Hand-over after the visit to an equipment house that sets up camera aircraft for film crews. They want an octocopter camera drone with a stabilised camera slung below it. Their mechanics fit and balance each crew's own camera. On location they change a broken propeller, motor or arm with hand tools and no soldering.

- **Volume and cost:** 40 a year. Aim for a works cost of 4,500 euros without the camera.
- **Camera:** mirrorless with zoom lens, 1.2 kg, 135 wide, 82 high and 181 mm long with its hood. Tripod thread 1/4-20.
- **Picture:** endless pan, 30 degrees of roll each way, and tilt from straight down to 25 degrees above level, so that the picture holds while the aircraft leans. 60 degrees a second about each axis. No landing gear in view, wherever the camera pans. At most a fifth of the rotors' shake at hover may reach the camera.
- **Flight:** 0.16 h of hover at 1,100 W from a 22.2 V supply, which suits their chargers. Full thrust at least 1.6 times the weight. It must hold height with one rotor dead.
- **Size and mass:** the crews' permit stops at 10 kg take-off mass. The store's bays take 1,650 mm across the propellers and 700 mm of height.
- **Duty:** dry weather, landings of up to 3 g on firm ground.
- **Crew:** they must be able to make the aircraft dead by hand without reaching above the rotors. The pilot must be able to read its heading at dusk, and must be warned before the energy runs out.

Our trade is small-series work in sheet, tube and turned aluminium. The shop doesn't work carbon fibre, and there is money for only a few simple moulds.

# The design

**Weight, lift and a dead rotor**

My first mass estimate is 7.8 kg with battery and camera. A frame of aluminium and laminate brings that to about 8.8 kg, so I size for the heavier figure. Eight motors at 20 N give 160 N against 86 N of weight, a ratio of 1.85.

With one rotor dead, lift, level and yaw must still balance. The four live rotors nearest the dead one give 20 N each, the opposite one 16.6 N and its neighbours 8.3 N each. That makes 113 N, still above 86 N.

A six-cell pack of 10 Ah holds 222 Wh. Using 80% of it at 1,100 W gives 0.16 h.

**Eight propellers inside 1,650 mm**

Motors on a 550 mm radius stand 421 mm apart. Propellers of 355 mm leave 66 mm between tips and span 1,455 mm.

Each boom is a 25 x 0.8 mm tube in 6061. At full thrust its moment at the hub collar's outer face is 20 N x 441 mm = 8.8 N m, which gives 25 MPa. Stiffness matters more: the motor rises 1.9 mm. A 20 mm tube with the same wall would have half the stiffness and let it rise 3.7 mm.

A slack hub collar could let a boom slide out, so an M3 screw runs through both hub plates and each boom, just outside the outer collar and between the leads. Its holes take 18% of the tube's stiffness at that spot. Full thrust then gives 30 MPa there and about three times as much, 90 MPa, at the holes' edges, well under the 240 MPa at which 6061 yields; the swing of 45 MPa either way is also under its fatigue strength of about 95 MPa.

At the tip, two milled 7075 saddles grip the boom. A 2 mm aluminium motor plate and a laminate stay straddle them.

**Legs that stay out of an endless pan**

Fixed legs would cross the picture on every turn. Folding legs would need their own drives and locks. I hang three legs on the pan stage, so they keep their place beside and behind the lens.

The price is that the airframe stands on the pan bearings. A 3 g landing puts 5.5 kg x 29.4 = 162 N through them. Two 6903 bearings, each with a static rating of about 2.5 kN, take it on a 17 mm hollow shaft, clamped by two ring nuts.

The rear leg takes about 35% of the 259 N total, or 91 N. It acts 222 mm outside the carrier's outer collar: 20 N m. The roll frame and camera, hung from the same tube, add up to 1.9 kg x 29.4 x 0.098 = 5.5 N m, which makes 72 MPa.

A slip ring would bring power to the camera stage. A separate 1.1 Ah three-cell pack does so with no rotating contact. Even 4 A throughout the flight takes only 0.64 Ah. No cable crosses pan.

**Three axes from one standard servo**

A direct-drive motor would have to give all the torque itself. A servo in a standard case gives it through a 16-tooth pinion and a 3 mm pitch belt. The reduction also divides the servo's own play. Pan and roll have 80 teeth (5:1), tilt has 68 (4.25:1).

- **Pan:** 3.3 kg at a 120 mm radius of gyration, brought to 60 degrees a second in 0.1 s, needs 0.5 N m. The drive is rated at 1.5 N m.
- **Roll:** a 20 mm camera offset takes 0.24 N m and acceleration about 0.2 N m, against 1.5 N m.
- **Tilt:** the same offset and acceleration take about 0.3 N m, against 1.25 N m.

Each servo is limited to 0.6 N m. On the pinion's 7.64 mm pitch radius this pulls 79 N, within the belt's 81 N.

The roll frame overhangs its front bearing. Taking all 1.9 kg at the tilt axis, a 3 g landing gives 1.9 x 29.4 x 0.1435 = 8 N m. That is 159 MPa in the 8 mm shaft. I make this shaft of 42CrMo4, as steel has three times aluminium's stiffness. The short tilt shafts are 7075.

**One tube size and one collar**

The cost aim settles the joints. Special brackets would mean many set-ups, and welded joints couldn't be changed on location. Every frame tube is 25 mm, and one moulded collar of glass-filled nylon serves hub, legs and gimbal. There are 55 in an aircraft, or 2,200 a year, which pays for a simple mould.

Two M3 screws hold each collar to its plates, and the one through the collar's slit draws it shut. I expect it to hold 8 N m. The two at the middle of the cross tube share 1.45 kg x 29.4 x 0.11 = 4.7 N m from cradle and camera on landing.

**A soft plate between rotors and lens**

The rotors hover at 4,800 rpm, or 80 Hz. A gimbal plate floats between sixteen silicone cups on eight posts, at an estimated 22 Hz. Ignoring damping, the share passed on is 1 / ((80/22)² - 1), or 8%. If the cups tear, a catch plate still holds the gimbal.

**How the pieces are made**

At 40 a year, flat plates are routed, which needs no dies. Window corners therefore have at least 2 mm radius, and narrow slots take a thinner cutter. Plates that take most bending are 7075; the rest are phenolic laminate, which is lighter. Tubes are sawn. Shafts, housings and sleeves are turned, and pulleys are milled from plate.

Besides the collar, only the silicone cup and the canopy need tools. The collar and cup are drafted; the canopy is vacuum-formed ASA. The mast foot is sintered from nylon powder, without a tool. Propellers, motors, servos, bearings, belts and electronic units are bought. The power board and the regulator board are made to our own layout.

**Power, leads and the key**

Eight motors peak at 18 A each, or 144 A. Pack connectors are rated at 150 A and speed controllers at 40 A. No main fuse lies in the flight supply, since a blown fuse would stop every rotor in the air. A short in a boom could then start a fire, so each speed controller's supply has its own 30 A blade fuse on the power board: if one blows, a single rotor stops. The 18 A peak is 60% of that rating, so the fuse holds in flight.

A loop key in the plus lead is the stop. It hangs under the hub, with its loop about 90 mm below the propeller plane. It is keyed differently from the battery plug.

Supply leads run inside the booms to plugs at each speed controller. Where they and the throttle lead pass the boom's screw, sleeves keep its thread from chafing them. Across roll and tilt, leads hang in slack loops held on both sides. White lamps mark the nose, blue lamps the sides. A lamp flashes at 21.6 V, and the aircraft lands at 21 V.

**Assembly, balance and repair**

The hub closes round loose collars, then the booms slide in and draw their leads through. A blunt pin pushes the leads aside before each boom's screw goes in. The gimbal is built as a unit and hung under the hub. Eight screws go down through the hub's lower plate into its posts, with the driver passing through windows in the top plate. Deck, battery tray and canopy follow, then the propellers, and the key last.

A mandrel through all four tilt bearings lines up the side arms before they are tightened. To balance a camera, it slides in a 60 mm slot, its tray moves 4 mm up or down, and the roll frame shifts along its cross tube. A motor or speed controller unplugs, and a boom slides out of its collars once its screw is out.

**Check against the brief**

- **Take-off mass:** met by estimate, 8.8 kg of 10.
- **Size:** met, 1,455 mm across of 1,650 and 601 mm high of 700.
- **Thrust:** 1.85 times the weight by calculation; to be tested.
- **One rotor dead:** 113 N against 86 N; to be tested.
- **Hover:** 0.16 h at 1,100 W and 22.2 V; whether 8.8 kg hovers on that power has to be worked out and tested.
- **Camera:** met, 1.2 kg on a 1/4-20 screw, and 135 mm wide between hangers 166 mm apart; height and length depend on the gaps below.
- **Travel:** met, with endless pan, 35 degrees of roll each way against 30, and tilt 90 down and 30 up against 90 and 25. The closest gaps in the gimbal are an estimated 3 to 5 mm, to be tested with each camera.
- **Speed:** met by rating, 75 degrees a second in pan and roll and 90 in tilt, against 60.
- **Legs out of view:** met at zero roll, where the toes stay more than 50 degrees off the lens axis. Missed at 30 degrees of roll with the lens well down: one front toe then comes within about 25 degrees of the axis, so a wide lens sees it. The front legs must splay wider, by an amount to be worked out for the widest lens; their toes then also move forward, so all three leg tubes bend more on landing.
- **Shake:** estimated at 8% against 20%; to be tested.
- **3 g landing:** 72 MPa in the rear leg tube against 240, and 159 MPa in the roll shaft against at least 650 for tempered 42CrMo4; collars and cups are to be tested.
- **Dry weather:** met, with bearing shields as the only seals.
- **Making it dead by hand:** met from below. The key cuts the flight supply, and the gimbal's own pack is unplugged separately. The hand still passes under the propellers, so they must have stopped. I therefore supply the pilot's transmitter with a latching motor stop, guarded against a slip of the finger in flight, that also keeps the rotors still while the key goes in.
- **Heading and warning:** lamps and low-voltage landing are provided; to be tested at dusk and on a draining pack.
- **Repair without soldering:** met for propeller, motor, speed controller and boom, but not if the break cuts the boom's supply leads: these are soldered to the power board and need plugs at the hub. A blown branch fuse pulls out too, but the gimbal must come down first.
- **Volume:** 40 a year suits routed plates and three simple tools.
- **Works cost:** not costed; parts and hours must be priced against the 4,500 euros before release. One collar, one tube size, standard servos and few tools serve it.

Some weak spots stay open. The gimbal has no brakes, so only friction in the drives holds it without power, and its limits are in software: roll and tilt need end stops. Nylon collars creep and need retightening, at intervals that a test must set. The booms have their screws, but a slack collar in the gimbal could still drop a leg or the camera. Each tube end that lies in collars there needs a screw through its wall as well, clear of any leads; its place, which must leave the shifts for balancing free, and the weakening by the holes have to be worked out. These screws stop a tube from sliding but not from turning, and slack collars on the cross tube would let the camera swing down, so their grip must be checked before each flight. With the camera level, propeller tips lie about 24 degrees above the lens axis, so they enter a wide picture or one tilted up. The buyer must say whether that will do; if not, the camera must hang lower, on longer legs.

The wider legs, the gimbal's tube screws and end stops, the supply leads' plugs at the hub and the transmitter's motor stop aren't yet in the model that follows, and all hold up its release.

design.py (build123d, millimetres) builds the pieces and their assembly, and ends with product, the parts list, where each made piece names the folder of its shop programs. Its other words: bodies: what moves as one, the first standing still; joins: how the copies of a body hold; joints: a tree, each at 0 in the pose drawn; couples: gears, screws, belts and cables; cables: drawn only; order: each copy with the way it comes from, and how far; show: about six seconds of the product at work; yearly: how many are made in a year; spec: the ratings, loads, sizes and flows of such a product; drives: what moves each axis; tools: tool points with their payload; balances: it walks, flies, swims or balances. Part 1 of 3:

FILE: design.py
"""Octocopter for aerial filming, with a belt-driven pan, roll and tilt gimbal whose three legs turn with the camera."""
import math
from collections import defaultdict

from build123d import *


# ---- Stock and fasteners
LAMINATE, ALLOY, HARD_ALLOY, SHAFT_STEEL = "phenolic laminate", "aluminium 6061-T6", "aluminium 7075-T6", "alloy steel 42CrMo4"
PLATE = 2
TUBE_D, TUBE_WALL = 25, 0.8  # the ends stay open, with their edges broken
M3_HOLE, M4_HOLE = 3.4, 4.5
# Bolts have lock nuts. Screws and studs in tapped metal get medium thread-lock; those of the propellers have a nylon patch.
SCREWS = {"Clamp screw": (3, 40, "cap"), "Pan screw": (3, 40, "cap"), "Spacer screw": (3, 20, "cap"), "Saddle screw": (3, 20, "cap"),
          "Board screw": (3, 14, "cap"), "Short cap screw": (3, 10, "cap"),
          "Propeller screw": (3, 10, "button"), "Button screw": (3, 8, "button"), "Short button screw": (3, 6, "button"), "Isolator screw": (4, 10, "button")}
WASHER, SPACER = (7, 3.2, 0.5), 10
# Hole, bore, flange and its thickness; each bore passes the plugs of its leads.
GROMMETS = {"Boom grommet": (16, 12, 21, 1.5), "Signal grommet": (14, 10, 18, 1.5), "Battery grommet": (30, 24, 37, 2.2)}
INSIDE_R = 2  # least inside corner of a routed plate
LEAD_IN = 0.4
SLIP = 0.06  # a spigot or pilot under its hole
PRESS = 0.03  # a pressed shaft over its hole
SEAT = 0.008  # a bearing's seat under its ring, K7

# ---- Tube clamp: a slit collar between two plates, drawn shut by the bolt through its slit.
# That bolt gets 0.45 N m on top of its lock nut's run-down torque: 750 N, with which a collar holds 8 N m.
# Where two stand close together, slit faces slit, so that the plates can follow.
CLAMP_H, CLAMP_W, CLAMP_PITCH, CLAMP_SLIT = 15, 8, 32, 3
CLAMP_WALL, CLAMP_BOSS, CLAMP_WEB, CLAMP_HOLE, DRAFT, PIN_DRAFT = 2.4, 7.5, 2.5, 3.2, 1, 0.6
OVER_PLATE = CLAMP_H + PLATE
CLAMP_REACH = 20  # half the width of a plate that covers a clamp
ONE_CLAMP = [(0, 0, 0)]  # x, y and the angle of its tube; the slit is on the left

# ---- Airframe: x along the nose boom, z = 0 in the plane of the booms
BOOM_Z, NOSE_ANGLE, BOOMS, MOTOR_R = 416, 56, 8, 550
BOOM_ANGLES = [360 / BOOMS * k for k in range(BOOMS)]
BETWEEN_BOOMS = 180 / BOOMS
HUB_CLAMP_RS = (55, 105)
BOOM_ROOT, BOOM_LENGTH = HUB_CLAMP_RS[0] - CLAMP_W / 2, 475  # flush with the inner clamp and the outer saddle
WIRE_HOLE_R, WIRE_HOLE = 454, GROMMETS["Boom grommet"][0]
HUB_R, HUB_SCALLOP_R, HUB_SCALLOP_DEPTH = 120, 30, 12
HUB_CLAMPS = [(r * math.cos(math.radians(a)), r * math.sin(math.radians(a)), a + 180 * (k % 2))
              for k, a in enumerate(BOOM_ANGLES) for r in HUB_CLAMP_RS]
SIGNAL_HOLE_R, BOARD_WAY = 41, 86
BOOM_SCREW_R = 114.5  # outside the outer collars; it keeps a boom in place if they go slack
KEY_R, KEY_ANGLE, KEY_LOOP = 128, 6.5 * 360 / BOOMS, 18  # the arming key hangs under the hub's rim; the straight legs of its loop

# ---- Boom tip
SADDLE_RS, SADDLE_W, SADDLE_PITCH, SADDLE_UP, SADDLE_DOWN = (488, 520), 12, 38, 2.5, 7.5
# The bolt through a saddle's slit gets 0.25 N m on top of its lock nut's run-down torque: 420 N, with which the saddle holds 8 N m.
SADDLE_WALL, SADDLE_SLIT, SADDLE_ROOT, SADDLE_BORE = 1.8, 2.6, 1.6, TUBE_D + SLIP
MOTOR_PLATE, MOUNT_W, FORK_W, POST_X, STAY_NOSE = PLATE, 47, 31, 24, 10
FORK_END, FORK_ROOT = SADDLE_RS[0] - SADDLE_W / 2 - MOTOR_R, BOOM_ROOT + BOOM_LENGTH + 1 - MOTOR_R
SADDLE_HOLES = [(r - MOTOR_R, s * SADDLE_PITCH / 2) for r in SADDLE_RS for s in (1, -1)]
MOTOR_Z = SADDLE_UP + MOTOR_PLATE
MOTOR_D, MOTOR_H, MOTOR_BASE = 41, 31, 4.5
MOTOR_SHAFT, STATOR_D, STACK = 4, 35, 15
MOTOR_HOLES = [(r * math.cos(math.radians(a)), r * math.sin(math.radians(a)))
               for r, a in ((9.5, 45), (12.5, 135), (9.5, 225), (12.5, 315))]  # 19 x 25 motor cross
MOTOR_BEARING_ZS, MOTOR_BEARING_D = (2, 20.5), 11  # 694 bearings
PROP_D, PROP_HUB, PROP_HUB_H, PROP_PITCH = 355, 20, 3.5, 12  # two M3 screws 12 apart
PROP_HOLES = [(0, PROP_PITCH / 2), (0, -PROP_PITCH / 2)]
# radius, chord, thickness, blade angle, height of the section's middle
BLADE = [(6, 14, 2.6, 0, 1.7), (17, 16, 2.8, 6, 1.7), (30, 24, 3, 22, -0.8), (45, 33, 3, 23, -2.5), (65, 36, 2.8, 16, -1.2),
         (100, 31, 2.2, 11, 0.6), (135, 23, 1.7, 8, 1.8), (162, 15, 1.3, 7, 2.4), (PROP_D / 2, 6, 0.9, 6, 2.7)]
PROP_ANGLES = [-30, -75, -125, 15, -20, -40, 70, 50]  # where each blade stands, from its boom
CAP_D, CAP_H = 18, 1.5
ESC_R, ESC_L, ESC_W, ESC_H = 470, 62, 26, 13
ESC_Z = -TUBE_D / 2 - SADDLE_WALL
TIE_R, TIE_W, TIE_T, TIE_TAIL = sum(SADDLE_RS) / 2, 3.6, 1.2, 22
LED_PITCH, STRIP_END = 50 / 3, 443  # 12 V strip, which is cut in threes
LEFT_LAMPS, LEFT_TRIM = 15, 4  # the left strip loses the pads at its far end, to lie between grommet and mast clamp
LEAD_TIE, LEAD_TIE_GAP, LEAD_TIE_RS = (2.5, 1), 3, {0: 137, 2: 150, 6: 137}  # on the booms that carry leads
CLIP, CLIP_BORE, CLIP_Z = (10, 10, 1.5), 3, 5

# ---- Under the canopy
PILLAR_R, PILLARS = 80, (20, 35, 55)
PILLAR_XY = [(PILLAR_R * math.cos(math.radians(a)), PILLAR_R * math.sin(math.radians(a))) for a in BOOM_ANGLES[1::2]]
DECK_Z = OVER_PLATE + PILLARS[0]
TRAY_Z = DECK_Z + PLATE + PILLARS[1]
RAIL_Z, RAIL_Y = TRAY_Z + PLATE + PILLARS[2], PILLAR_XY[0][1]
PAD, RAIL_PAD_X, PACK_PAD_Y = (50, 16, 3), 26, 21  # hook and loop, under the canopy and under the flight battery
CEILING_Z = RAIL_Z + PLATE + PAD[2]
DECK_W, TRAY_L = 128, 172
BATTERY, STRAP_X, STRAP_W, STRAP_T = (165, 64, 55), 42, 20, 1.2
SOCKET_Y, SOCKET, SOCKET_PITCH, POLE_PITCH = -47, (28, 14), 36, 16
SOCKET_BELOW, SOCKET_ABOVE, PLUG_H = 12, 6, 14
NOSE, NOSE_KEY, PIN_D, PIN_L = (25, 11, 11), 3, 7, 10  # the live half's nose hides its contacts, the other half's shroud its pins
BATTERY_CODE, ARMING_CODE = Axis.X, Axis.Y  # the side that is bevelled: the arming key can't go on the pack's plug
BATTERY_LEAD_D, RED_LEAD_Z, BLACK_LEAD_Z = 6, 124, 116
CONTROLLER, CONTROLLER_Y, IMU = (51, 40, 16), 42, (40, 31, 26)
SIGNAL_SLOT_X, PORT_PITCH, THROTTLE_ORDER = 38, 3.5, (1, 7, 6, 5, 4, 3, 2, 0)
LEAD_PLUG, PLUG_IN, PLUG_OUT = (7.8, 2.6), 8, 6  # three-pole servo plug, 2.54 pitch
BUS_PLUG, PACK_PLUG, MOTOR_PLUG = (10.3, 2.6), (10.2, 5.2), (13.4, 5.2)  # four poles at 2.54, XT30, MR30
POWER_BOARD_AF, POWER_BOARD_T, BOARD_SPACER, BOARD_HOLE = 74, 2, 5, 3.2
POWER_BOARD_HOLES = [(x, y) for x in (-19, 19) for y in (-12, 12)]
ESC_PAD_R, ESC_PAD_PITCH, AUX_Y, AUX_PITCH = 31, 10, 8, 3.5
BATTERY_WIRE, ESC_WIRE, AUX_WIRE = 4.6, 1.8, 1  # plated holes
BRANCH_FUSE = (11, 5, 14)  # with its clips, under the board between the two leads of its speed controller
REGULATOR, REGULATOR_AT = (36, 60, 1.6), (-44, -14)
REGULATOR_HOLES = [(x, y) for x in (-14, 14) for y in (-26, 26)]

# ---- Canopy: radius, height and rounding of its corners
CANOPY_WALL, CANOPY_RIM, NOTCH_R = 1.2, -8, 13.5  # wall drawn from 2.5 sheet
CANOPY = [(113, CEILING_Z + CANOPY_WALL, 5), (118, 118, 18), (133, 103, 16), (143, CANOPY_RIM, 0)]

# ---- GPS mast and radio on the left boom
MAST_R, MAST_D, MAST_L, FOOT_T, FOOT_H, MAST_SEAT = 193, 4, 160, 5, 20, 14
PUCK_D, PUCK_H, PUCK_SEAT = 56, 14, 10
MAST_Z = CLAMP_H + FOOT_H - MAST_SEAT
PUCK_Z = MAST_Z + MAST_L - PUCK_SEAT
RECEIVER, RECEIVER_R, RECEIVER_TIE_R, WHISKER = (47, 14, 26), 256, 260, (1.2, 48, 33)  # aerials: across, long, slant
GPS_LEAD, GPS_LEAD_D, COUPLER = [(MAST_R - 19, 0, PUCK_Z + 1), (MAST_R - 19, 0, 106), (MAST_R - 14, -8, 40)], 2.5, (6.5, 26)

# ---- Isolators: the gimbal plate floats between soft cups on posts, at about 22 Hz, under the booms' 30 and the rotors' 80
ISOLATOR_R, POST_D, POST_L, GIMBAL_PLATE = 78, 8, 35, 3
BUSH_D, BUSH_WALL, BUSH_FLOOR, BUSH_NECK, BUSH_NECK_H, BUSH_SQUEEZE = 19, 4.5, 2.5, 12, 1.2, 0.9
BUSH_H = (POST_L - GIMBAL_PLATE) / 2
CATCH_Z = -OVER_PLATE - POST_L - PLATE
GIMBAL_PLATE_Z = -OVER_PLATE - BUSH_H - GIMBAL_PLATE
CATCH_R, CATCH_BORE, LAMP, LAMP_R, LAMP_ANGLE = 90, 124, (8, 32, 21), 94, 225

# ---- Belt drives: HTD 3M, 9 wide, 81 N working pull; each servo's torque is limited to 0.6 N m, which pulls 79 N
# The tilt belt slips off sideways, the roll belt once four screws free the roll frame, the pan belt once two nuts free the pan stage.
BELT_PITCH, BELT_W, BELT_BACK, BELT_LAND = 3, 9, 0.8, 0.38
BELT_TOOTH = [(-0.92, 0), (-0.88, 0.5), (-0.65, 0.94), (-0.35, 1.15), (0.35, 1.15), (0.65, 0.94), (0.88, 0.5), (0.92, 0)]
PINION_TEETH, BIG_TEETH, TILT_TEETH, SHORT_BELT, LONG_BELT = 16, 80, 68, 318, 432
PULLEY_W, PULLEY_RIM, SPOKE_W, PINION_FLANGE = BELT_W + 1, 4, 4, 18
GROOVE_D, GROOVE_DEPTH, TOOTH_R = 1.9, 1.28, 0.3  # the HTD 3M groove, and the radius of the tips beside it
GROOVE_SINK = GROOVE_DEPTH - GROOVE_D / 2
SERVO_L, SERVO_W, SERVO_AXIS, SERVO_UP, SERVO_DOWN = 40.4, 20, 10.1, 10, 26.7  # standard servo case
SERVO_EARS, SERVO_EAR_T, SERVO_COLLAR, SPLINE_D, SPLINE_TOP = 54.5, 2.5, 1.6, 5.9, 15.4
SERVO_MID = SERVO_AXIS - SERVO_L / 2
SERVO_HOLES = [(SERVO_MID + x, y) for x in (-24.75, 24.75) for y in (-5, 5)]
SERVO_EAR_HOLE, SERVO_SLIDE = 4.4, 1.5  # travel for a belt tension of 40 N
BELT_LEVEL, PINION_WEB = 18, 2  # the belt's middle above the servo's ears


def pitch_r(teeth):
    return teeth * BELT_PITCH / (2 * math.pi)


def centres(teeth, length):
    """Distance from a pulley to the pinion at which a belt of that length is taut."""
    big, small, c = pitch_r(teeth), pitch_r(PINION_TEETH), length / 3
    for _ in range(30):
        a = math.asin((big - small) / c)
        c = (length - big * (math.pi + 2 * a) - small * (math.pi - 2 * a)) / (2 * math.cos(a))
    return c


SHORT_C, LONG_C = centres(BIG_TEETH, SHORT_BELT), centres(TILT_TEETH, LONG_BELT)

# ---- Pan stage: the camera looks along +y
LEG_Z, LEG_ANGLES, LEG_RS = 303, (30, 150, 270), (140, 140, 170)
LEG_YS = (27, 27, 0)  # the front tubes meet ahead of the pan axis, which so runs through the gimbal's centre of mass
CARRIER_CLAMPS = [(r * math.cos(math.radians(a)), y + r * math.sin(math.radians(a)), a) for a, y in zip(LEG_ANGLES, LEG_YS) for r in (30, 56)]
CARRIER_R, LEG_TUBE_ROOT, FRONT_TUBE, REAR_TUBE = 62, 26, 160, 185
PAN_BEARING, ROLL_BEARING, TILT_BEARING = (17, 30, 7), (8, 16, 5), (6, 13, 5)  # 6903, 688 and 686
PAN_FLANGE, PAN_FLANGE_T, PAN_SPIGOT, PAN_SCREW_R = 50, 6, 35, 21
PAN_HEAD_D, PAN_PILOT, PAN_NECK, PAN_BORE, PAN_BOLT_R, PAN_THREAD = 37, 22, 21, 11, 14.5, 7.5
PAN_THREAD_D, PAN_NUT = 16, (22, 3)  # two ring nuts, locked against each other
PAN_BELT_Z = OVER_PLATE + SPACER + BELT_LEVEL
PAN_HEAD_Z, PAN_TOP_Z = PAN_BELT_Z + PULLEY_W / 2, BOOM_Z + GIMBAL_PLATE_Z - LEG_Z
SHELF_X, SHELF_Y = (-62, 51), (-6, -92)  # carries the gimbal's electrics
PACK, PACK_Y, PACK_STRAP_W = (27, 72, 22), -43, 15
PACK_X = SHELF_X[1] - PACK[0] / 2
GIMBAL_BOX, GIMBAL_BOX_AT = (60, 40, 17), (-42, -58)
VIDEO, VIDEO_AT, AERIAL, AERIAL_AT = (12, 57, 23), (32, -85), 40, (-22, 5)  # on edge under the shelf, its aerial behind the roll frame's sweep
RADIO, RADIO_R = (47, 26, 12), 45

# ---- Legs: x outward from the clamps, y up from the tube
LEG_CLAMPS = [(-19, 0, 0), (19, 0, 0)]
LEG_TOP_W, LEG_RAIL, LEG_OUTER, LEG_INNER = 48, 5, (42, 21), (32, 25.5)  # each edge: depth of its knee, splay
LEG_BAYS, LEG_SPACERS, LEG_ANKLE = ((161, 218), (228, 281)), (156, 291), 296

# ---- Roll frame and tilt cradle
ROLL_Z, TILT_Y, FRAME_X, SIDE_X, CROSS_BACK = 187, 38, 15, 114.5, 110
CROSS_Y = TILT_Y - CROSS_BACK
ROLL_BELT_Y = CROSS_Y - CLAMP_H - PULLEY_W / 2
BELT_OFF_PLATE = BELT_LEVEL - SERVO_EAR_T - PLATE  # for a servo whose ears lie behind its plate
DOWN_Y = ROLL_BELT_Y - BELT_OFF_PLATE - OVER_PLATE
ROLL_SPACER, ROLL_SERVO_LEAN = BELT_OFF_PLATE - PULLEY_W / 2, 6 * 360 / BIG_TEETH
ROLL_SERVO_AT = (SHORT_C * math.sin(math.radians(ROLL_SERVO_LEAN)), SHORT_C * math.cos(math.radians(ROLL_SERVO_LEAN)))
TEE_CLAMPS = [(-14, 0, 180), (14, 0, 0), (0, -26, 90), (0, -46, 90)]
PIVOT_CLAMPS = [(0, 29, 90), (0, 51, 90)]
ROLL_CLAMPS, ROLL_CLAMP_PLATE = [(x, y, 0) for x, y, _ in TEE_CLAMPS[:2]], 3
STUB_START, STUB_TUBE, CROSS_TUBE, TRAY_TUBE = 21, 76, 266, 186
PIVOT_R, SPIGOT, HOUSING_D, ROLL_HEAD = 24, 20, 24, (13, 1.5)
ROLL_THREAD_D, ROLL_THREAD, ROLL_WASHER = 6, 8.5, (12, 6.4, 1.6)
POT_D, POT_H, POT_PITCH, POT_SHAFT, POT_FLAT = 20, 9, 33, 4, 0.5
POT_HOLES = [(-POT_PITCH / 2, 0), (POT_PITCH / 2, 0)]
TILT_HUB_D, TILT_HUB_H, TILT_END, TILT_END_L, TILT_FLAT = 15, 7, 5.98, 14, 0.5
TILT_BELT_X = OVER_PLATE + TILT_HUB_H + PULLEY_W / 2
TILT_SERVO_Y = LONG_C - CROSS_BACK
TAB_W, TAB_X, TAB_PLAY = 8, 18, 0.25
TAB_PLATE_X = TILT_BELT_X - BELT_OFF_PLATE - PLATE / 2
TILT_DOWN, HANGER_X, TRAY_DROP, HANGER_W, HANGER_TAIL = 35, 88, 52, 10, 39
HANGER_SLIDE = 4  # each way, to bring the camera's weight onto the tilt axis
HANGER_CLAMPS = [(0, 0, 0), (0, -TRAY_DROP, 0)]
TILT_NECK = SIDE_X - OVER_PLATE - HANGER_X - CLAMP_W / 2
TRAY_CLAMPS = [(-28, 0, 0), (28, 0, 0)]
CAMERA_X, CAMERA_Y = -16, -37  # with FRAME_X and TRAY_DROP, set so that this camera balances in roll and tilt
CAMERA_SLOT, CAMERA_SLOT_Y, CAMERA_PAD = (60, 6.8), -38, 4  # 1/4-20 UNC tripod screw
TRAY_W, TRAY_BACK, LENS_Z, LENS_D, LENS_END, HOOD_D, HOOD_NOTCH = 68, -76, 38, 62, 157, 66, 24
LOOP_TIE_X = 38  # the leads reach the cross tube this near the roll axis, where their loops need little slack

LOW = (Align.CENTER, Align.CENTER, Align.MIN)
FLIP, UP, DOWN = Rot(180, 0, 0), (0, 0, 1), (0, 0, -1)


# ================================================================ shared features
def polar(r, angle, aside=0):
    c, s = math.cos(math.radians(angle)), math.sin(math.radians(angle))
    return (r * c - aside * s, r * s + aside * c)


def frame(origin, x, z):
    return Location(Plane(origin, x_dir=x, z_dir=z))


def clamp_holes(clamps):
    return [(x + dx, y + dy) for x, y, a in clamps for dx, dy in (polar(0, a, CLAMP_PITCH / 2), polar(0, a, -CLAMP_PITCH / 2))]


def outline(*corners):
    """A polygon whose corners (x, y, radius) are rounded."""
    with BuildSketch() as shape:
        area = sum(a[0] * b[1] - a[1] * b[0] for a, b in zip(corners, corners[1:] + corners[:1]))
        Polygon(*[c[:2] for c in (corners if area > 0 else corners[::-1])], align=None)
        for x, y, radius in corners:
            if radius:
                fillet(shape.vertices().sort_by_distance((x, y, 0))[0], radius)
    return shape.sketch


def both_sides(*corners):
    """The outline whose right half is given, from the top down."""
    return outline(*corners, *[(-x, y, r) for x, y, r in corners[::-1] if x])


def sector(inner, outer, angle, web, radius):
    """A window between two spokes that stand angle apart, about the x axis."""
    with BuildSketch() as window:
        Circle(outer)
        Circle(inner, mode=Mode.SUBTRACT)
        apex = web / 2 / math.sin(math.radians(angle / 2))
        Polygon((apex, 0), *[(apex + x, y) for x, y in (polar(3 * outer, -angle / 2), polar(3 * outer, angle / 2))], align=None, mode=Mode.INTERSECT)
        fillet(window.vertices(), radius)
    return window.sketch


def servo_seat():
    """Window and four slots for a standard servo, about its output."""
    with BuildSketch() as seat:
        with Locations((SERVO_MID, 0)):
            RectangleRounded(SERVO_L + 0.4 + SERVO_SLIDE, SERVO_W + 0.6, INSIDE_R)
        with Locations(*SERVO_HOLES):
            SlotCenterToCenter(SERVO_SLIDE, M3_HOLE)
    return seat.sketch


def turned(*profile):
    """A body of revolution about z from its (radius, z) corners."""
    with BuildPart() as part:
        with BuildSketch(Plane.XZ):
            Polygon(*profile, align=None)
        revolve(axis=Axis.Z)
    return part.part


def tube(length, grow=0):
    with BuildPart() as part:
        with BuildSketch(Plane.YZ):
            Circle(TUBE_D / 2 + grow)
            Circle(TUBE_D / 2 - TUBE_WALL - grow, mode=Mode.SUBTRACT)
        extrude(amount=length)
    return part.part


# ================================================================ clamps
def clamp_half():
    """One side of the mould's parting: hoop, two bosses and the web between them, all drafted."""
    hoop, bolts = TUBE_D / 2 + CLAMP_WALL, clamp_holes(ONE_CLAMP)
    with BuildPart() as half:
        with BuildSketch():
            Rectangle(CLAMP_W, 3 * hoop)
        extrude(amount=hoop + 1, taper=DRAFT)
        Cylinder(hoop, 2 * CLAMP_W, rotation=(0, 90, 0), mode=Mode.INTERSECT)
        with BuildSketch():
            Rectangle(CLAMP_WEB, CLAMP_PITCH)
        extrude(amount=CLAMP_H, taper=DRAFT)
        with BuildSketch():
            with Locations(*bolts):
                Circle(CLAMP_BOSS / 2)
        extrude(amount=CLAMP_H, taper=DRAFT)
        with Locations(*bolts):
            Cone(CLAMP_HOLE / 2, CLAMP_HOLE / 2 + CLAMP_H * math.tan(math.radians(PIN_DRAFT)), CLAMP_H, align=LOW, mode=Mode.SUBTRACT)
    return half.part


def clamp_core(length):
    """The bore with its lead-in, and the slit, from the middle of a clamp along +x."""
    r, mouth = TUBE_D / 2, CLAMP_W / 2 - 0.7
    with BuildPart() as core:
        with BuildSketch():
            Polygon((0, 0), (length, 0), (length, r + 1), (mouth + 1, r + 1), (mouth, r), (0, r), align=None)
        revolve(axis=Axis.X)
        Box(length, TUBE_D, CLAMP_SLIT, align=(Align.MIN, Align.MIN, Align.CENTER))
    return core.part


def make_tube_clamp():
    half, core = clamp_half(), clamp_core(CLAMP_W)
    with BuildPart() as collar:
        add(half)
        mirror(about=Plane.XY)
        add(core, mode=Mode.SUBTRACT)
        mirror(core, about=Plane.YZ, mode=Mode.SUBTRACT)
    return collar.part


SADDLE_SLIT_Y = (SADDLE_UP - SADDLE_DOWN) / 2


def saddle_outline():
    """A hoop with a full lug on each side; y is up."""
    hoop = TUBE_D / 2 + SADDLE_WALL
    with BuildSketch() as shape:
        with Locations((0, SADDLE_SLIT_Y)):
            RectangleRounded(MOUNT_W, SADDLE_UP + SADDLE_DOWN, 0.5)
        Circle(hoop)
        fillet([v for v in shape.vertices() if abs(math.hypot(v.X, v.Y) - hoop) < 1e-4], SADDLE_ROOT)
    return shape.sketch


def make_saddle_clamp():
    """The boom enters along z from above; the slit halves one lug."""
    with BuildPart() as saddle:
        extrude(saddle_outline(), amount=SADDLE_W)
        with Locations((0, 0, SADDLE_W)):
            CounterSinkHole(SADDLE_BORE / 2, SADDLE_BORE / 2 + LEAD_IN, counter_sink_angle=90)
        with Locations((MOUNT_W / 2, SADDLE_SLIT_Y)):
            Box(MOUNT_W, SADDLE_SLIT, SADDLE_W, align=LOW, mode=Mode.SUBTRACT)
        with Locations(Plane.XZ), Locations((-SADDLE_PITCH / 2, SADDLE_W / 2), (SADDLE_PITCH / 2, SADDLE_W / 2)):
            Hole(M3_HOLE / 2)
    return saddle.part


# ================================================================ airframe
def hub_outline():
    with BuildSketch() as shape:
        Circle(HUB_R)
        with PolarLocations(HUB_R - HUB_SCALLOP_DEPTH + HUB_SCALLOP_R, BOOMS, BETWEEN_BOOMS):
            Circle(HUB_SCALLOP_R, mode=Mode.SUBTRACT)
        with PolarLocations(BOOM_SCREW_R, BOOMS):
            Circle(M3_HOLE / 2, mode=Mode.SUBTRACT)
        with Locations(*clamp_holes(HUB_CLAMPS)):
            Circle(M3_HOLE / 2, mode=Mode.SUBTRACT)
    return shape.sketch


def make_top_plate():
    window = outline((66, -5, 4), (97, -15, 5), (97, 15, 5), (66, 5, 4))  # also the driver's way to the isolator screws
    with BuildPart() as plate:
        with BuildSketch():
            add(hub_outline())
            with PolarLocations(0, BOOMS, BETWEEN_BOOMS):
                add(window, mode=Mode.SUBTRACT)
            Circle(GROMMETS["Battery grommet"][0] / 2, mode=Mode.SUBTRACT)
            with PolarLocations(SIGNAL_HOLE_R, BOOMS):
                Circle(GROMMETS["Signal grommet"][0] / 2, mode=Mode.SUBTRACT)
            with Locations(*POWER_BOARD_HOLES, *PILLAR_XY):
                Circle(M3_HOLE / 2, mode=Mode.SUBTRACT)
        extrude(amount=PLATE)
    return plate.part


def make_bottom_plate():
    with BuildPart() as plate:
        with BuildSketch() as shape:
            add(hub_outline())
            with PolarLocations(KEY_R, 1, KEY_ANGLE):  # the tongue for the arming socket
                with Locations((-8, 0)):
                    RectangleRounded(SOCKET[1] + 26, SOCKET_PITCH + 12, 6)
                RectangleRounded(SOCKET[1] + 0.5, SOCKET[0] + 0.5, INSIDE_R, mode=Mode.SUBTRACT)
                with GridLocations(0, SOCKET_PITCH, 1, 2):
                    Circle(M3_HOLE / 2, mode=Mode.SUBTRACT)
            fillet([v for v in shape.vertices() if abs(math.hypot(v.X, v.Y) - HUB_R) < 1e-4 and math.dist((v.X, v.Y), polar(KEY_R, KEY_ANGLE)) < SOCKET_PITCH], 3)
            Circle(BOARD_WAY / 2, mode=Mode.SUBTRACT)  # air for the power board, and the way to its nuts
            with PolarLocations(PILLAR_R, BOOMS):
                RectangleRounded(32, 22, 6, mode=Mode.SUBTRACT)
            with PolarLocations(ISOLATOR_R, BOOMS, BETWEEN_BOOMS):
                Circle(M4_HOLE / 2, mode=Mode.SUBTRACT)
        extrude(amount=PLATE)
    return plate.part


def make_boom():
    with BuildPart() as boom:
        add(tube(BOOM_LENGTH))
        with Locations((WIRE_HOLE_R - BOOM_ROOT, 0, -TUBE_D)):
            Cylinder(WIRE_HOLE / 2, TUBE_D, align=LOW, mode=Mode.SUBTRACT)
        with Locations((BOOM_SCREW_R - BOOM_ROOT, 0, 0)):
            Cylinder(M3_HOLE / 2, 2 * TUBE_D, mode=Mode.SUBTRACT)
    return boom.part


def fork(*nose):
    """The outline of a plate that straddles the tip saddles; x = 0 on the motor's axis, nose: its corners on one side."""
    side = [*nose, (FORK_END, MOUNT_W / 2, 3), (FORK_END, FORK_W / 2, 1), (FORK_ROOT, FORK_W / 2, INSIDE_R)]
    with BuildSketch() as shape:
        add(outline(*side, *[(x, -y, r) for x, y, r in side[::-1]]))
        with Locations(*SADDLE_HOLES, (POST_X, 0)):
            Circle(M3_HOLE / 2, mode=Mode.SUBTRACT)
    return shape.sketch


def make_motor_plate():
    with BuildPart() as plate:
        with BuildSketch():
            add(fork((POST_X + 4, 6, 8), (12, MOUNT_W / 2, 20)))
            Circle(5, mode=Mode.SUBTRACT)
            with PolarLocations(11, 4, 45):
                SlotCenterToCenter(3, M3_HOLE, mode=Mode.SUBTRACT)
        extrude(amount=MOTOR_PLATE)
    return plate.part


def make_motor_stay():
    with BuildPart() as stay:
        extrude(fork((POST_X + 4, STAY_NOSE / 2, 4), (-12, STAY_NOSE / 2, 6), (-20, MOUNT_W / 2, 6)), amount=PLATE)
    return stay.part


def make_propeller_cap():
    with BuildPart() as cap:
        add(turned((0, 0), (CAP_D / 2, 0), (CAP_D / 2, CAP_H), (0, CAP_H)))
        with Locations(*[(x, y, CAP_H) for x, y in PROP_HOLES]):
            Hole(CLAMP_HOLE / 2)
    return cap.part


def make_deck():
    with BuildPart() as deck:
        with BuildSketch():
            RectangleRounded(DECK_W, DECK_W, 7)
            with Locations((0, -28)):
                RectangleRounded(30, 22, 5, mode=Mode.SUBTRACT)  # battery leads
            with Locations((SIGNAL_SLOT_X, CONTROLLER_Y - 4)):
                RectangleRounded(14, 32, 5, mode=Mode.SUBTRACT)  # throttle leads
            with Locations((-44, 34)):
                RectangleRounded(24, 20, 5, mode=Mode.SUBTRACT)  # feed to the regulators
            with Locations((42, -17)):
                RectangleRounded(30, 58, 6, mode=Mode.SUBTRACT)
            with Locations(*PILLAR_XY, *[(REGULATOR_AT[0] + x, REGULATOR_AT[1] + y) for x, y in REGULATOR_HOLES]):
                Circle(M3_HOLE / 2, mode=Mode.SUBTRACT)
        extrude(amount=PLATE)
    return deck.part


def make_battery_tray():
    edge, waist = DECK_W / 2, BATTERY[1] / 2
    with BuildPart() as tray:
        with BuildSketch():
            add(both_sides((edge, edge, 7), (edge, waist + 8, 6), (TRAY_L / 2, waist, 6), (TRAY_L / 2, -waist, 6), (edge, -waist - 8, 6), (edge, -edge, 7)))
            with GridLocations(2 * STRAP_X, BATTERY[1] + STRAP_T, 2, 2):
                SlotOverall(STRAP_W + 5, M3_HOLE, mode=Mode.SUBTRACT)
            with GridLocations(52, 0, 3, 1):
                RectangleRounded(42, 2 * PACK_PAD_Y - PAD[1] - 2, 8, mode=Mode.SUBTRACT)
            with Locations((0, SOCKET_Y)):
                RectangleRounded(SOCKET[0] + 0.5, SOCKET[1] + 0.5, INSIDE_R, mode=Mode.SUBTRACT)
            with Locations((0, -SOCKET_Y + 2)):
                RectangleRounded(76, 14, 6, mode=Mode.SUBTRACT)
            with Locations(*PILLAR_XY, (SOCKET_PITCH / 2, SOCKET_Y), (-SOCKET_PITCH / 2, SOCKET_Y)):
                Circle(M3_HOLE / 2, mode=Mode.SUBTRACT)
        extrude(amount=PLATE)
    return tray.part


def make_canopy_rail():
    """It joins two pillars and carries the canopy's pads"""
    with BuildPart() as rail:
        with BuildSketch():
            RectangleRounded(DECK_W, PAD[1], 4)
            with GridLocations(2 * PILLAR_XY[0][0], 0, 2, 1):
                Circle(M3_HOLE / 2, mode=Mode.SUBTRACT)
        extrude(amount=PLATE)
    return rail.part


def canopy_body(wall=0, rim=CANOPY_RIM):
    """All that lies inside the canopy's skin, or wall under it."""
    with BuildPart() as body:
        with BuildSketch(Plane.XZ):
            skirt = (CANOPY[-1][0] - CANOPY[-2][0]) / (CANOPY[-2][1] - CANOPY_RIM)
            side = [*CANOPY[:-1], (CANOPY[-1][0] + 20 * skirt, CANOPY_RIM - 20, 0)]
            add(both_sides(*side))
            if wall:
                offset(amount=-wall)
            with Locations((0, rim)):
                Rectangle(400, 400, align=(Align.MIN, Align.MIN), mode=Mode.INTERSECT)
        revolve(axis=Axis.Z)
    return body.part


def make_canopy():
    with BuildPart() as canopy:
        add(canopy_body())
        add(canopy_body(CANOPY_WALL), mode=Mode.SUBTRACT)
        for angle in BOOM_ANGLES:
            with BuildSketch(Plane.YZ.rotated((0, 0, angle))):
                with Locations((0, -NOTCH_R)):
                    SlotCenterToCenter(2 * NOTCH_R, 2 * NOTCH_R, rotation=90)
            extrude(amount=2 * HUB_R, mode=Mode.SUBTRACT)
    return canopy.part


def make_power_board():
    with BuildPart() as board:
        with BuildSketch():
            RegularPolygon(POWER_BOARD_AF / 2, BOOMS, major_radius=False, rotation=BETWEEN_BOOMS)
            with Locations(*POWER_BOARD_HOLES):
                Circle(BOARD_HOLE / 2, mode=Mode.SUBTRACT)
            with GridLocations(POLE_PITCH, 0, 2, 1):
                Circle(BATTERY_WIRE / 2, mode=Mode.SUBTRACT)
            with PolarLocations(ESC_PAD_R, BOOMS), GridLocations(0, ESC_PAD_PITCH, 1, 2):
                Circle(ESC_WIRE / 2, mode=Mode.SUBTRACT)
            with Locations((0, -AUX_Y)), GridLocations(AUX_PITCH, 0, 2, 1):
                Circle(AUX_WIRE / 2, mode=Mode.SUBTRACT)
        extrude(amount=POWER_BOARD_T)
    return board.part


def make_regulator_board():
    with BuildPart() as board:
        with BuildSketch():
            Rectangle(*REGULATOR[:2])
            with Locations(*REGULATOR_HOLES):
                Circle(BOARD_HOLE / 2, mode=Mode.SUBTRACT)
        extrude(amount=REGULATOR[2])
    return board.part


def make_mast_foot():
    with BuildPart() as foot:
        with BuildSketch():
            SlotOverall(2 * CLAMP_REACH, 10, rotation=90)
        extrude(amount=FOOT_T)
        Cone(5, 4, FOOT_H, align=LOW)
        with Locations((0, 0, FOOT_H)):
            CounterSinkHole(MAST_D / 2 + 0.15, MAST_D / 2 + 0.5, MAST_SEAT, 90)
        with Locations(*[(x, y, FOOT_T) for x, y in clamp_holes(ONE_CLAMP)]):
            Hole(M3_HOLE / 2)
    return foot.part


def make_mast():
    with BuildPart() as mast:
        Cylinder(MAST_D / 2, MAST_L, align=LOW)
    return mast.part


# ================================================================ isolators and pan axis
def make_isolator_bush():
    """A thick-walled cup of 10 Shore A, longer than its room; z = 0 on the gimbal plate."""
    bore, top, r = POST_D / 2 + 0.1, BUSH_H + BUSH_SQUEEZE, BUSH_D / 2
    return turned((bore, -BUSH_NECK_H), (BUSH_NECK / 2, -BUSH_NECK_H), (BUSH_NECK / 2, 0), (r, 0), (r - 0.2, top),
                  (r - BUSH_WALL + 0.2, top), (r - BUSH_WALL, BUSH_FLOOR), (bore, BUSH_FLOOR))


def make_gimbal_plate():
    window = sector(24, 67, 90, 18, 6)
    with BuildPart() as plate:
        with BuildSketch():
            Circle(CATCH_R - 2)
            with PolarLocations(0, 4):
                add(window, mode=Mode.SUBTRACT)
            with PolarLocations(ISOLATOR_R, BOOMS, BETWEEN_BOOMS):
                Circle(BUSH_NECK / 2 + 0.05, mode=Mode.SUBTRACT)
            Circle(PAN_PILOT / 2, mode=Mode.SUBTRACT)
            with PolarLocations(PAN_BOLT_R, 4, 45 - NOSE_ANGLE):
                Circle(M3_HOLE / 2, mode=Mode.SUBTRACT)
        extrude(amount=GIMBAL_PLATE)
    return plate.part


def make_catch_plate():
    with BuildPart() as plate:
        with BuildSketch() as shape:
            Circle(CATCH_R)
            with PolarLocations(CATCH_R - 5, 1, LAMP_ANGLE):
                Rectangle(2 * (LAMP_R + LAMP[0] / 2 + 6 - CATCH_R), LAMP[1] + 4)
            fillet([v for v in shape.vertices() if v.X < 0], 3)
            Circle(CATCH_BORE / 2, mode=Mode.SUBTRACT)
            with PolarLocations(ISOLATOR_R, BOOMS, BETWEEN_BOOMS):
                Circle(M4_HOLE / 2, mode=Mode.SUBTRACT)
        extrude(amount=PLATE)
    return plate.part


PAN_SHAFT_END = -OVER_PLATE - PAN_THREAD + 0.5


def pan_shaft_profile():
    """Outside of the pan shaft from its thread upward; z = 0 in the plane of the leg tubes."""
    seat, neck, pilot, top = PAN_BEARING[0] / 2, (PAN_NECK - SLIP) / 2, (PAN_PILOT - SLIP) / 2, PAN_TOP_Z + PLATE
    stud, step = PAN_THREAD_D / 2, PAN_SHAFT_END + PAN_THREAD + 1.5
    return [(stud - 0.7, PAN_SHAFT_END), (stud, PAN_SHAFT_END + 0.7), (stud, step), (seat, step + 0.5),
            (seat, OVER_PLATE), (neck - LEAD_IN, OVER_PLATE), (neck, OVER_PLATE + LEAD_IN),
            (neck, PAN_HEAD_Z), (PAN_HEAD_D / 2, PAN_HEAD_Z), (PAN_HEAD_D / 2, PAN_TOP_Z), (pilot, PAN_TOP_Z), (pilot, top - LEAD_IN), (pilot - LEAD_IN, top)]


def make_pan_shaft():
    with BuildPart() as shaft:
        add(turned((PAN_BORE / 2, PAN_SHAFT_END), *pan_shaft_profile(), (PAN_BORE / 2, PAN_TOP_Z + PLATE)))
        with Locations((0, 0, PAN_TOP_Z)):
            with PolarLocations(PAN_BOLT_R, 4, 45):
                Hole(M3_HOLE / 2, PAN_TOP_Z - PAN_HEAD_Z)
    return shaft.part


def housing_bore(bearing):
    """The bore of a bearing housing from the top down: a seat at each end, and a shoulder behind each that meets the outer ring only."""
    seat, floor = (bearing[1] - SEAT) / 2, OVER_PLATE - bearing[2]
    upper = [(seat + LEAD_IN, OVER_PLATE), (seat, OVER_PLATE - LEAD_IN), (seat, floor), (bearing[1] / 2 - (2 if seat > 10 else 1), floor)]
    return upper + [(r, -z) for r, z in upper[::-1]]


def inner_sleeve(bearing, play, length=None):
    """It lies between inner rings, so that the shaft's nut clamps them without loading the balls."""
    return sleeve(bearing[0] + 0.3 * (bearing[1] - bearing[0]), bearing[0] + play, length or 2 * (OVER_PLATE - bearing[2]))


def make_pan_sleeve():
    return inner_sleeve(PAN_BEARING, 0.5)


def make_roll_sleeve():
    return inner_sleeve(ROLL_BEARING, 0.2)


def housing_skin(spigot, flange, flange_t, waist):
    """The outside of a housing from the bottom up: spigots for two plates, flanges between them, and a waist."""
    spigot = (spigot - SLIP) / 2
    low = [(spigot - LEAD_IN, -OVER_PLATE), (spigot, LEAD_IN - OVER_PLATE), (spigot, -CLAMP_H), (flange / 2, -CLAMP_H), (flange / 2, flange_t - CLAMP_H),
           (waist / 2, flange_t - CLAMP_H)]
    return low + [(r, -z) for r, z in low[::-1]]


PAN_HOUSING = (housing_skin(PAN_SPIGOT, PAN_FLANGE, PAN_FLANGE_T, 32), housing_bore(PAN_BEARING))
ROLL_HOUSING = (housing_skin(SPIGOT, HOUSING_D, 3, SPIGOT), housing_bore(ROLL_BEARING))
TILT_HOUSING = (housing_skin(SPIGOT, HOUSING_D, 3, 16), housing_bore(TILT_BEARING))
PAN_SCREWS = [polar(PAN_SCREW_R, a + 60) for a in LEG_ANGLES]


def make_pan_housing():
    with BuildPart() as housing:
        add(turned(*PAN_HOUSING[0], *PAN_HOUSING[1]))
        with Locations(*[(x, y, CLAMP_H) for x, y in PAN_SCREWS]):
            Hole(1.5)  # M3 in both flanges
    return housing.part


def make_roll_housing():
    return turned(*ROLL_HOUSING[0], *ROLL_HOUSING[1])


def make_tilt_housing():
    return turned(*TILT_HOUSING[0], *TILT_HOUSING[1])


def toothed(teeth):
    """The outline of an HTD 3M pulley: round grooves between rounded tips."""
    tip = pitch_r(teeth) - BELT_LAND
    with BuildSketch() as rim:
        Circle(tip)
        with PolarLocations(tip - GROOVE_SINK, teeth):
            Circle(GROOVE_D / 2, mode=Mode.SUBTRACT)
        fillet(rim.vertices(), TOOTH_R)
    return rim.sketch


def pulley(teeth, bore, hub, spokes):
    """A spoked HTD 3M pulley on z = 0; hub: the radius at which its spokes begin."""
    tip = pitch_r(teeth) - BELT_LAND
    window = sector(hub, tip - PULLEY_RIM, 360 / spokes, SPOKE_W, INSIDE_R + 0.2)
    with BuildPart() as wheel:
        with BuildSketch():
            add(toothed(teeth))
            with PolarLocations(0, spokes):
                add(window, mode=Mode.SUBTRACT)
            Circle(bore / 2, mode=Mode.SUBTRACT)
        extrude(amount=PULLEY_W)
    return wheel.part


PAN_PULLEY_HOLES = [polar(PAN_BOLT_R, a) for a in range(45, 360, 90)]
ROLL_PULLEY_HOLES = clamp_holes(ROLL_CLAMPS)


def make_pan_pulley():
    with BuildPart() as wheel:
        add(pulley(BIG_TEETH, PAN_NECK, 19, 6))
        with Locations(*[(x, y, PULLEY_W) for x, y in PAN_PULLEY_HOLES]):
            Hole(1.5)  # M3
    return wheel.part


def make_roll_pulley():
    with BuildPart() as wheel:
        with BuildSketch():
            tip = pitch_r(BIG_TEETH) - BELT_LAND
            add(toothed(BIG_TEETH))
            with PolarLocations(0, 4):
                add(sector(13, tip - PULLEY_RIM, 90, 11, INSIDE_R + 0.2), mode=Mode.SUBTRACT)
        extrude(amount=PULLEY_W)
        with Locations((0, 0, PULLEY_W)):
            Hole(ROLL_BEARING[0] / 2)  # pressed on the roll shaft
            with Locations(*ROLL_PULLEY_HOLES):
                Hole(1.5)  # M3 for the clamp screws
    return wheel.part


TILT_SET_Z, TILT_FLATS = PULLEY_W + (TILT_HUB_H - 0.5) / 2, (0, 90)


def make_tilt_pulley():
    with BuildPart() as wheel:
        add(pulley(TILT_TEETH, TILT_BEARING[0], TILT_HUB_D / 2 + 1, 6))
        Cylinder(TILT_HUB_D / 2, PULLEY_W + TILT_HUB_H - 0.5, align=LOW)
        Cylinder(4, PULLEY_W + TILT_HUB_H, align=LOW)  # meets the inner ring only
        Hole(TILT_BEARING[0] / 2)
        for angle in TILT_FLATS:
            with BuildSketch(Plane.YZ.rotated((0, 0, -angle))):
                with Locations((0, TILT_SET_Z)):
                    Circle(1.5)  # M3 set screw
            extrude(amount=TILT_HUB_D, mode=Mode.SUBTRACT)
    return wheel.part


# ================================================================ leg carrier and legs
def carrier(nose=(), shelf=()):
    """Three arms for the leg tubes; nose and shelf are corners put in between the front arms and round the rear one."""
    w, waist, ahead = CLAMP_REACH + 1, PAN_FLANGE / 2 + 2, LEG_YS[0]
    arm = lambda k: [(x, y + LEG_YS[k], 5) for x, y in (polar(CARRIER_R, LEG_ANGLES[k], side * w) for side in (-1, 1))]
    crotch, tail = [(0, ahead + waist, 8)], [(-waist, -w + 5, 8), *arm(2), (waist, -w + 5, 8)]
    with BuildSketch() as shape:
        add(outline(*arm(0), *(nose or crotch), *arm(1), (-waist, ahead - 9, 8), *(shelf or tail), (waist, ahead - 9, 8)))
        Circle(PAN_SPIGOT / 2, mode=Mode.SUBTRACT)
        with Locations(*clamp_holes(CARRIER_CLAMPS), *PAN_SCREWS):
            Circle(M3_HOLE / 2, mode=Mode.SUBTRACT)
    return shape.sketch


def make_upper_carrier_plate():
    end, side = SHORT_C + SERVO_MID + SERVO_EARS / 2 + 4, SERVO_W / 2 + 6
    with BuildPart() as plate:
        with BuildSketch():
            add(carrier(nose=[(side, SHORT_C - 6, 10), (side, end, 6), (-side, end, 6), (-side, SHORT_C - 6, 10)]))
            with Locations(Location((0, SHORT_C), 90)):
                add(servo_seat(), mode=Mode.SUBTRACT)
        extrude(amount=PLATE)
    return plate.part


def make_lower_carrier_plate():
    (left, right), (front, back) = SHELF_X, SHELF_Y
    with BuildPart() as plate:
        with BuildSketch():
            add(carrier(shelf=[(left, front - 20, 6), (left, back, 5), (right, back, 5), (right, front, 6)]))
            with Locations((right - PACK[0] - STRAP_T / 2, PACK_Y)):
                SlotOverall(PACK_STRAP_W + 5, M3_HOLE, rotation=90, mode=Mode.SUBTRACT)
        extrude(amount=PLATE)
    return plate.part


def leg_edge(depth, side, inset=0):
    """The point of a leg's outer (1) or inner (-1) edge at that depth under the tube."""
    knee, splay = LEG_OUTER if side > 0 else LEG_INNER
    return (side * (LEG_TOP_W / 2 - inset) + max(depth - knee, 0) * math.tan(math.radians(splay)), -depth)


def leg_middle(depth):
    return ((leg_edge(depth, 1)[0] + leg_edge(depth, -1)[0]) / 2, -depth)


def make_leg_plate():
    def flank(side):
        swell = [(*leg_edge(depth, side, inset), 6) for depth, inset in ((88, 0), (96, -1.5), (120, -1.5), (126, 0))]
        x = leg_edge(LEG_ANKLE, side)[0]
        return [(side * 7, CLAMP_REACH - 3, 12), (side * 16, CLAMP_REACH + 1, 4), (side * LEG_TOP_W / 2, CLAMP_REACH + 1, 4),
                (*leg_edge((LEG_OUTER if side > 0 else LEG_INNER)[0], side), 25), *swell, (x, -LEG_ANKLE, 6), (x, -LEG_Z, 3)]

    rail = lambda depth, side: (*leg_edge(depth, side, LEG_RAIL), INSIDE_R)
    windows = [outline((8, -23, INSIDE_R), rail(23, -1), rail(LEG_INNER[0], -1), rail(50, -1), rail(50, 1)),
               outline((*leg_edge(56, -1, 2 * LEG_RAIL), INSIDE_R), rail(56, 1), rail(95, 1)),
               outline(rail(66, -1), rail(108, 1), rail(151, 1), rail(151, -1)),
               *[outline(rail(a, -1), rail(a, 1), rail(b, 1), rail(b, -1)) for a, b in LEG_BAYS]]
    with BuildPart() as plate:
        with BuildSketch():
            add(outline(*flank(1), *flank(-1)[::-1]))
            add(windows, mode=Mode.SUBTRACT)
            with Locations((leg_middle(LEG_ANKLE)[0], -LEG_Z - 1)):
                Circle(3.5, mode=Mode.SUBTRACT)  # between the two toes
            with Locations(*clamp_holes(LEG_CLAMPS), *[leg_middle(depth) for depth in LEG_SPACERS]):
                Circle(M3_HOLE / 2, mode=Mode.SUBTRACT)
        extrude(amount=PLATE)
    return plate.part


def make_front_leg_tube():
    return tube(FRONT_TUBE)


def make_rear_leg_tube():
    return tube(REAR_TUBE)


# ================================================================ roll frame
def make_stub_tube():
    return tube(STUB_TUBE)


def make_cross_tube():
    return tube(CROSS_TUBE)


def tee(*tail):
    w, end = CLAMP_REACH, TEE_CLAMPS[-1][1] - 5
    with BuildSketch() as shape:
        add(outline((-w, w + 1, 4), *(tail or [(w, w + 1, 4)]), (w, end, 4), (-w, end, 4)))
        with Locations((0, 0), (0, -36)):
            Circle(6, mode=Mode.SUBTRACT)
        with Locations(*clamp_holes(TEE_CLAMPS)):
            Circle(M3_HOLE / 2, mode=Mode.SUBTRACT)
    return shape.sketch


def make_tee_plate():
    with BuildPart() as plate:
        extrude(tee(), amount=PLATE)
    return plate.part


def make_drive_tee_plate():
    middle, end = TILT_SERVO_Y - SERVO_MID, TILT_SERVO_Y - SERVO_MID + TAB_X + TAB_W + 2
    with BuildPart() as plate:
        with BuildSketch():
            add(tee((-6, CLAMP_REACH + 1, 8), (TAB_PLATE_X - 7, 40, 20), (TAB_PLATE_X - 7, end, 4), (CLAMP_REACH, end, 4)))
            with Locations((TAB_PLATE_X, middle - TAB_X), (TAB_PLATE_X, middle + TAB_X)):
                SlotCenterToCenter(TAB_W, PLATE + TAB_PLAY, rotation=90, mode=Mode.SUBTRACT)
        extrude(amount=PLATE)
    return plate.part


def make_tilt_servo_plate():
    """It stands between the drive tee plates on four tabs"""
    with BuildPart() as plate:
        with BuildSketch():
            with Locations((SERVO_MID, 0)):
                RectangleRounded(SERVO_EARS + 3, 2 * CLAMP_H, 1)
                with GridLocations(2 * TAB_X, 0, 2, 1):
                    RectangleRounded(TAB_W, 2 * OVER_PLATE, 0.5)
                    with GridLocations(TAB_W + 2.4, 2 * CLAMP_H, 2, 2):
                        Circle(1.2, mode=Mode.SUBTRACT)  # reliefs at the tabs' roots
            add(servo_seat(), mode=Mode.SUBTRACT)
        extrude(amount=PLATE)
    return plate.part


def pivot(*wing):
    w, end = CLAMP_REACH + 0.5, PIVOT_CLAMPS[-1][1] + 5
    with BuildSketch() as shape:
        add(outline((-w, end, 4), *(wing or [(w, end, 4), (w, 0, 0)]), (-w, 0, 0)))
        Circle(PIVOT_R)
        fillet([v for v in shape.vertices() if abs(math.hypot(v.X, v.Y) - PIVOT_R) < 1e-4 and v.Y > 1], 6)
        Circle(SPIGOT / 2, mode=Mode.SUBTRACT)
        with Locations((0, (PIVOT_CLAMPS[0][1] + PIVOT_CLAMPS[1][1]) / 2)):
            Circle(6, mode=Mode.SUBTRACT)
        with Locations(*clamp_holes(PIVOT_CLAMPS), *POT_HOLES):
            Circle(M3_HOLE / 2, mode=Mode.SUBTRACT)
    return shape.sketch

def make_pivot_plate():
    with BuildPart() as plate:
        extrude(pivot(), amount=PLATE)
    return plate.part


def make_roll_servo_plate():
    x, y = ROLL_SERVO_AT
    top, side, end = y + SERVO_MID + SERVO_EARS / 2 + 4, SERVO_W / 2 + 4.5, PIVOT_CLAMPS[-1][1] + 5
    with BuildPart() as plate:
        with BuildSketch():
            add(pivot((x - side, end, 4), (x - side, top, 5), (x + side, top, 5), (x + side, 24, 8), (10, 0, 0)))
            with Locations(Location((x, y), 90)):
                add(servo_seat(), mode=Mode.SUBTRACT)
        extrude(amount=PLATE)
    return plate.part


def cover(clamps, window, thickness=PLATE):
    """A plate over two clamps that stand side by side."""
    with BuildPart() as plate:
        with BuildSketch():
            RectangleRounded(2 * clamps[1][0] + 12, 2 * CLAMP_REACH + 2, 5)
            RectangleRounded(window, 24, 6, mode=Mode.SUBTRACT)
            with Locations(*clamp_holes(clamps)):
                Circle(M3_HOLE / 2, mode=Mode.SUBTRACT)
        extrude(amount=thickness)
    return plate.part


def make_roll_clamp_plate():
    return cover(ROLL_CLAMPS, 16, ROLL_CLAMP_PLATE)


ROLL_SEAT = PULLEY_W + ROLL_SPACER + 2 * OVER_PLATE
ROLL_POT_Z, ROLL_THREAD_Z = ROLL_SEAT + SPACER, ROLL_SEAT + 1


def roll_shaft_profile():
    """From the potentiometer's end to the head, which lies under z = 0."""
    r, (head, head_t), end, stud = ROLL_BEARING[0] / 2, ROLL_HEAD, ROLL_POT_Z + POT_H - 0.5, ROLL_THREAD_D / 2
    tip, step = ROLL_THREAD_Z + ROLL_THREAD, ROLL_THREAD_Z - 1.5
    return [(POT_SHAFT / 2 - 0.3, end), (POT_SHAFT / 2, end - 0.3), (POT_SHAFT / 2, tip), (stud - 0.6, tip), (stud, tip - 0.6), (stud, step),
            (r - 0.3, step), (r, step - 0.3), (r, PULLEY_W + 0.5), (r + PRESS / 2, PULLEY_W), (r + PRESS / 2, 0), (head / 2, 0), (head / 2, -head_t)]


def flat(radius, depth, start):
    """What a cutter takes off a shaft's end for a flat, on the +x side."""
    return Pos(radius - depth, 0, start) * Box(5, 10, 20, align=(Align.MIN, Align.CENTER, Align.MIN), mode=Mode.PRIVATE)


def make_roll_shaft():
    profile = roll_shaft_profile()
    with BuildPart() as shaft:
        add(turned((0, profile[0][1]), *profile, (0, profile[-1][1])))
        add(flat(POT_SHAFT / 2, POT_FLAT, ROLL_POT_Z), mode=Mode.SUBTRACT)
    return shaft.part


def make_roll_spacer():
    return inner_sleeve(ROLL_BEARING, 0.2, ROLL_SPACER)


# ================================================================ tilt cradle
TILT_OUT = 2 * OVER_PLATE


def tilt_shaft_profile(end_d):
    """From the outer end to the head, which a tube clamp grips; z = 0 on the inner bearing."""
    r, end, head = TILT_BEARING[0] / 2, TILT_OUT + (POT_H - 0.5 if end_d == POT_SHAFT else TILT_END_L), -TILT_NECK
    step = [(end_d / 2, TILT_OUT), *[(r - 0.3, TILT_OUT)] * (end_d == POT_SHAFT), (r, TILT_OUT - 0.3)]
    return [(end_d / 2 - 0.3, end), (end_d / 2, end - 0.3), *step, (r, 0), (4, 0), (4, head), (TUBE_D / 2, head), (TUBE_D / 2, head - CLAMP_W)]


def tilt_shaft(end_d, depth, angles=(0,)):
    profile = tilt_shaft_profile(end_d)
    with BuildPart() as shaft:
        add(turned((0, profile[0][1]), *profile, (0, profile[-1][1])))
        for angle in angles:
            add(flat(end_d / 2, depth, TILT_OUT + 0.5).rotate(Axis.Z, angle), mode=Mode.SUBTRACT)
    return shaft.part


def make_tilt_drive_shaft():
    return tilt_shaft(TILT_END, TILT_FLAT, TILT_FLATS)


def make_tilt_idle_shaft():
    return tilt_shaft(POT_SHAFT, POT_FLAT)


def hanger(tail):
    """Two holes for the clamp on the tilt shaft, and two slots for the one on the tray tube; the lower slot runs out along the tail."""
    top, bottom = CLAMP_REACH + 1, -TRAY_DROP - tail
    upper, lower = -TRAY_DROP + CLAMP_PITCH / 2, -TRAY_DROP - CLAMP_PITCH / 2
    with BuildPart() as plate:
        with BuildSketch():
            with Locations((0, (top + bottom) / 2)):
                SlotOverall(top - bottom, HANGER_W, rotation=90)
            with Locations(*clamp_holes(HANGER_CLAMPS[:1])):
                Circle(M3_HOLE / 2, mode=Mode.SUBTRACT)
            for start, end in ((upper + HANGER_SLIDE, upper - HANGER_SLIDE), (lower + HANGER_SLIDE, bottom + HANGER_W / 2)):
                with Locations((0, (start + end) / 2)):
                    SlotCenterToCenter(start - end, M3_HOLE, rotation=90, mode=Mode.SUBTRACT)
        extrude(amount=PLATE)
    return plate.part


def make_front_hanger():
    return hanger(HANGER_TAIL)


def make_rear_hanger():
    return hanger(CLAMP_REACH + 1 + HANGER_SLIDE)


def make_tray_tube():
    return tube(TRAY_TUBE)


def make_camera_plate():
    w = CLAMP_REACH + 1
    with BuildPart() as plate:
        with BuildSketch():
            add(both_sides((TRAY_W / 2, w, 5), (TRAY_W / 2, -w - 4, 10), (22, TRAY_BACK, 8)))
            with Locations((0, CAMERA_SLOT_Y)):
                SlotOverall(*CAMERA_SLOT, rotation=90, mode=Mode.SUBTRACT)
            with Locations(*clamp_holes(TRAY_CLAMPS)):
                Circle(M3_HOLE / 2, mode=Mode.SUBTRACT)
        extrude(amount=PLATE)
    return plate.part


def make_under_plate():
    return cover(TRAY_CLAMPS, 42)


def make_camera_pad():
    with BuildPart() as pad:
        with BuildSketch():
            with Locations((0, CAMERA_SLOT_Y)):
                RectangleRounded(40, CAMERA_SLOT[0] + 10, 6)
                SlotOverall(*CAMERA_SLOT, rotation=90, mode=Mode.SUBTRACT)
        extrude(amount=CAMERA_PAD)
    return pad.part


# ================================================================ bought parts
def screw(d, length, head):
    """ISO 4762 cap screw or ISO 7380 button screw; the shank points to -z."""
    r = d / 2
    crown = [(0.917 * d, 0), (0.917 * d, 0.9 * d), (0.83 * d, d), (0, d)] if head == "cap" else [(0.95 * d, 0), (0.95 * d, 0.08 * d), (0.75 * d, 0.36 * d),
            (0.42 * d, 0.55 * d), (0, 0.55 * d)]
    with BuildPart() as part:
        add(turned((0, -length), (r - 0.35, -length), (r, 0.35 - length), (r, 0), *crown))
        with BuildSketch(Plane.XY.offset(crown[-1][1])):
            RegularPolygon((0.42 if head == "cap" else 0.33) * d, 6, major_radius=False)
        extrude(amount=-0.4 * d, mode=Mode.SUBTRACT)
    return part.part


def lock_nut(d, across_flats, hexagon, height):
    """ISO 10511."""
    with BuildPart() as nut:
        with BuildSketch():
            RegularPolygon(across_flats / 2, 6, major_radius=False)
        extrude(amount=hexagon)
        Cylinder(0.47 * across_flats, height, align=LOW)
        Hole(d / 2)
    return nut.part


def make_set_screw():
    with BuildPart() as part:
        Cylinder(1.5, 5, align=(Align.CENTER, Align.CENTER, Align.MAX))
        with BuildSketch():
            RegularPolygon(0.75, 6, major_radius=False)
        extrude(amount=-2, mode=Mode.SUBTRACT)
    return part.part


def sleeve(d, bore, length):
    return turned((bore / 2, 0), (d / 2, 0), (d / 2, length), (bore / 2, length))


def pillar(length, stud):
    with BuildPart() as part:
        with BuildSketch():
            RegularPolygon(2.75, 6, major_radius=False)
        extrude(amount=length)
        if stud:
            Cylinder(1.5, stud, align=(Align.CENTER, Align.CENTER, Align.MAX))
        with Locations((0, 0, length)):
            Hole(1.5, 8 if stud else length)
    return part.part


def make_pan_nut():
    with BuildPart() as nut:
        add(sleeve(PAN_NUT[0], PAN_THREAD_D, PAN_NUT[1]))
        with PolarLocations(PAN_NUT[0] / 2, 4):
            Box(2.6, 3, PAN_NUT[1], align=LOW, mode=Mode.SUBTRACT)  # for a hook spanner
    return nut.part


def ring(bearing, inner):
    """One ring of a ball bearing; the outer one carries the shields, which lie 0.3 back."""
    bore, outside, width = bearing
    race, lip, edge = bore / 2 + 0.16 * (outside - bore), outside / 2 - 0.1 * (outside - bore), 0.3
    shielded = [(race + 0.25, edge), (lip, edge), (lip, 0), (outside / 2 - edge, 0), (outside / 2, edge)]
    side = [(race, 0), (bore / 2 + edge, 0), (bore / 2, edge)] if inner else shielded
    return turned(*side, *[(r, width - z) for r, z in side[::-1]])
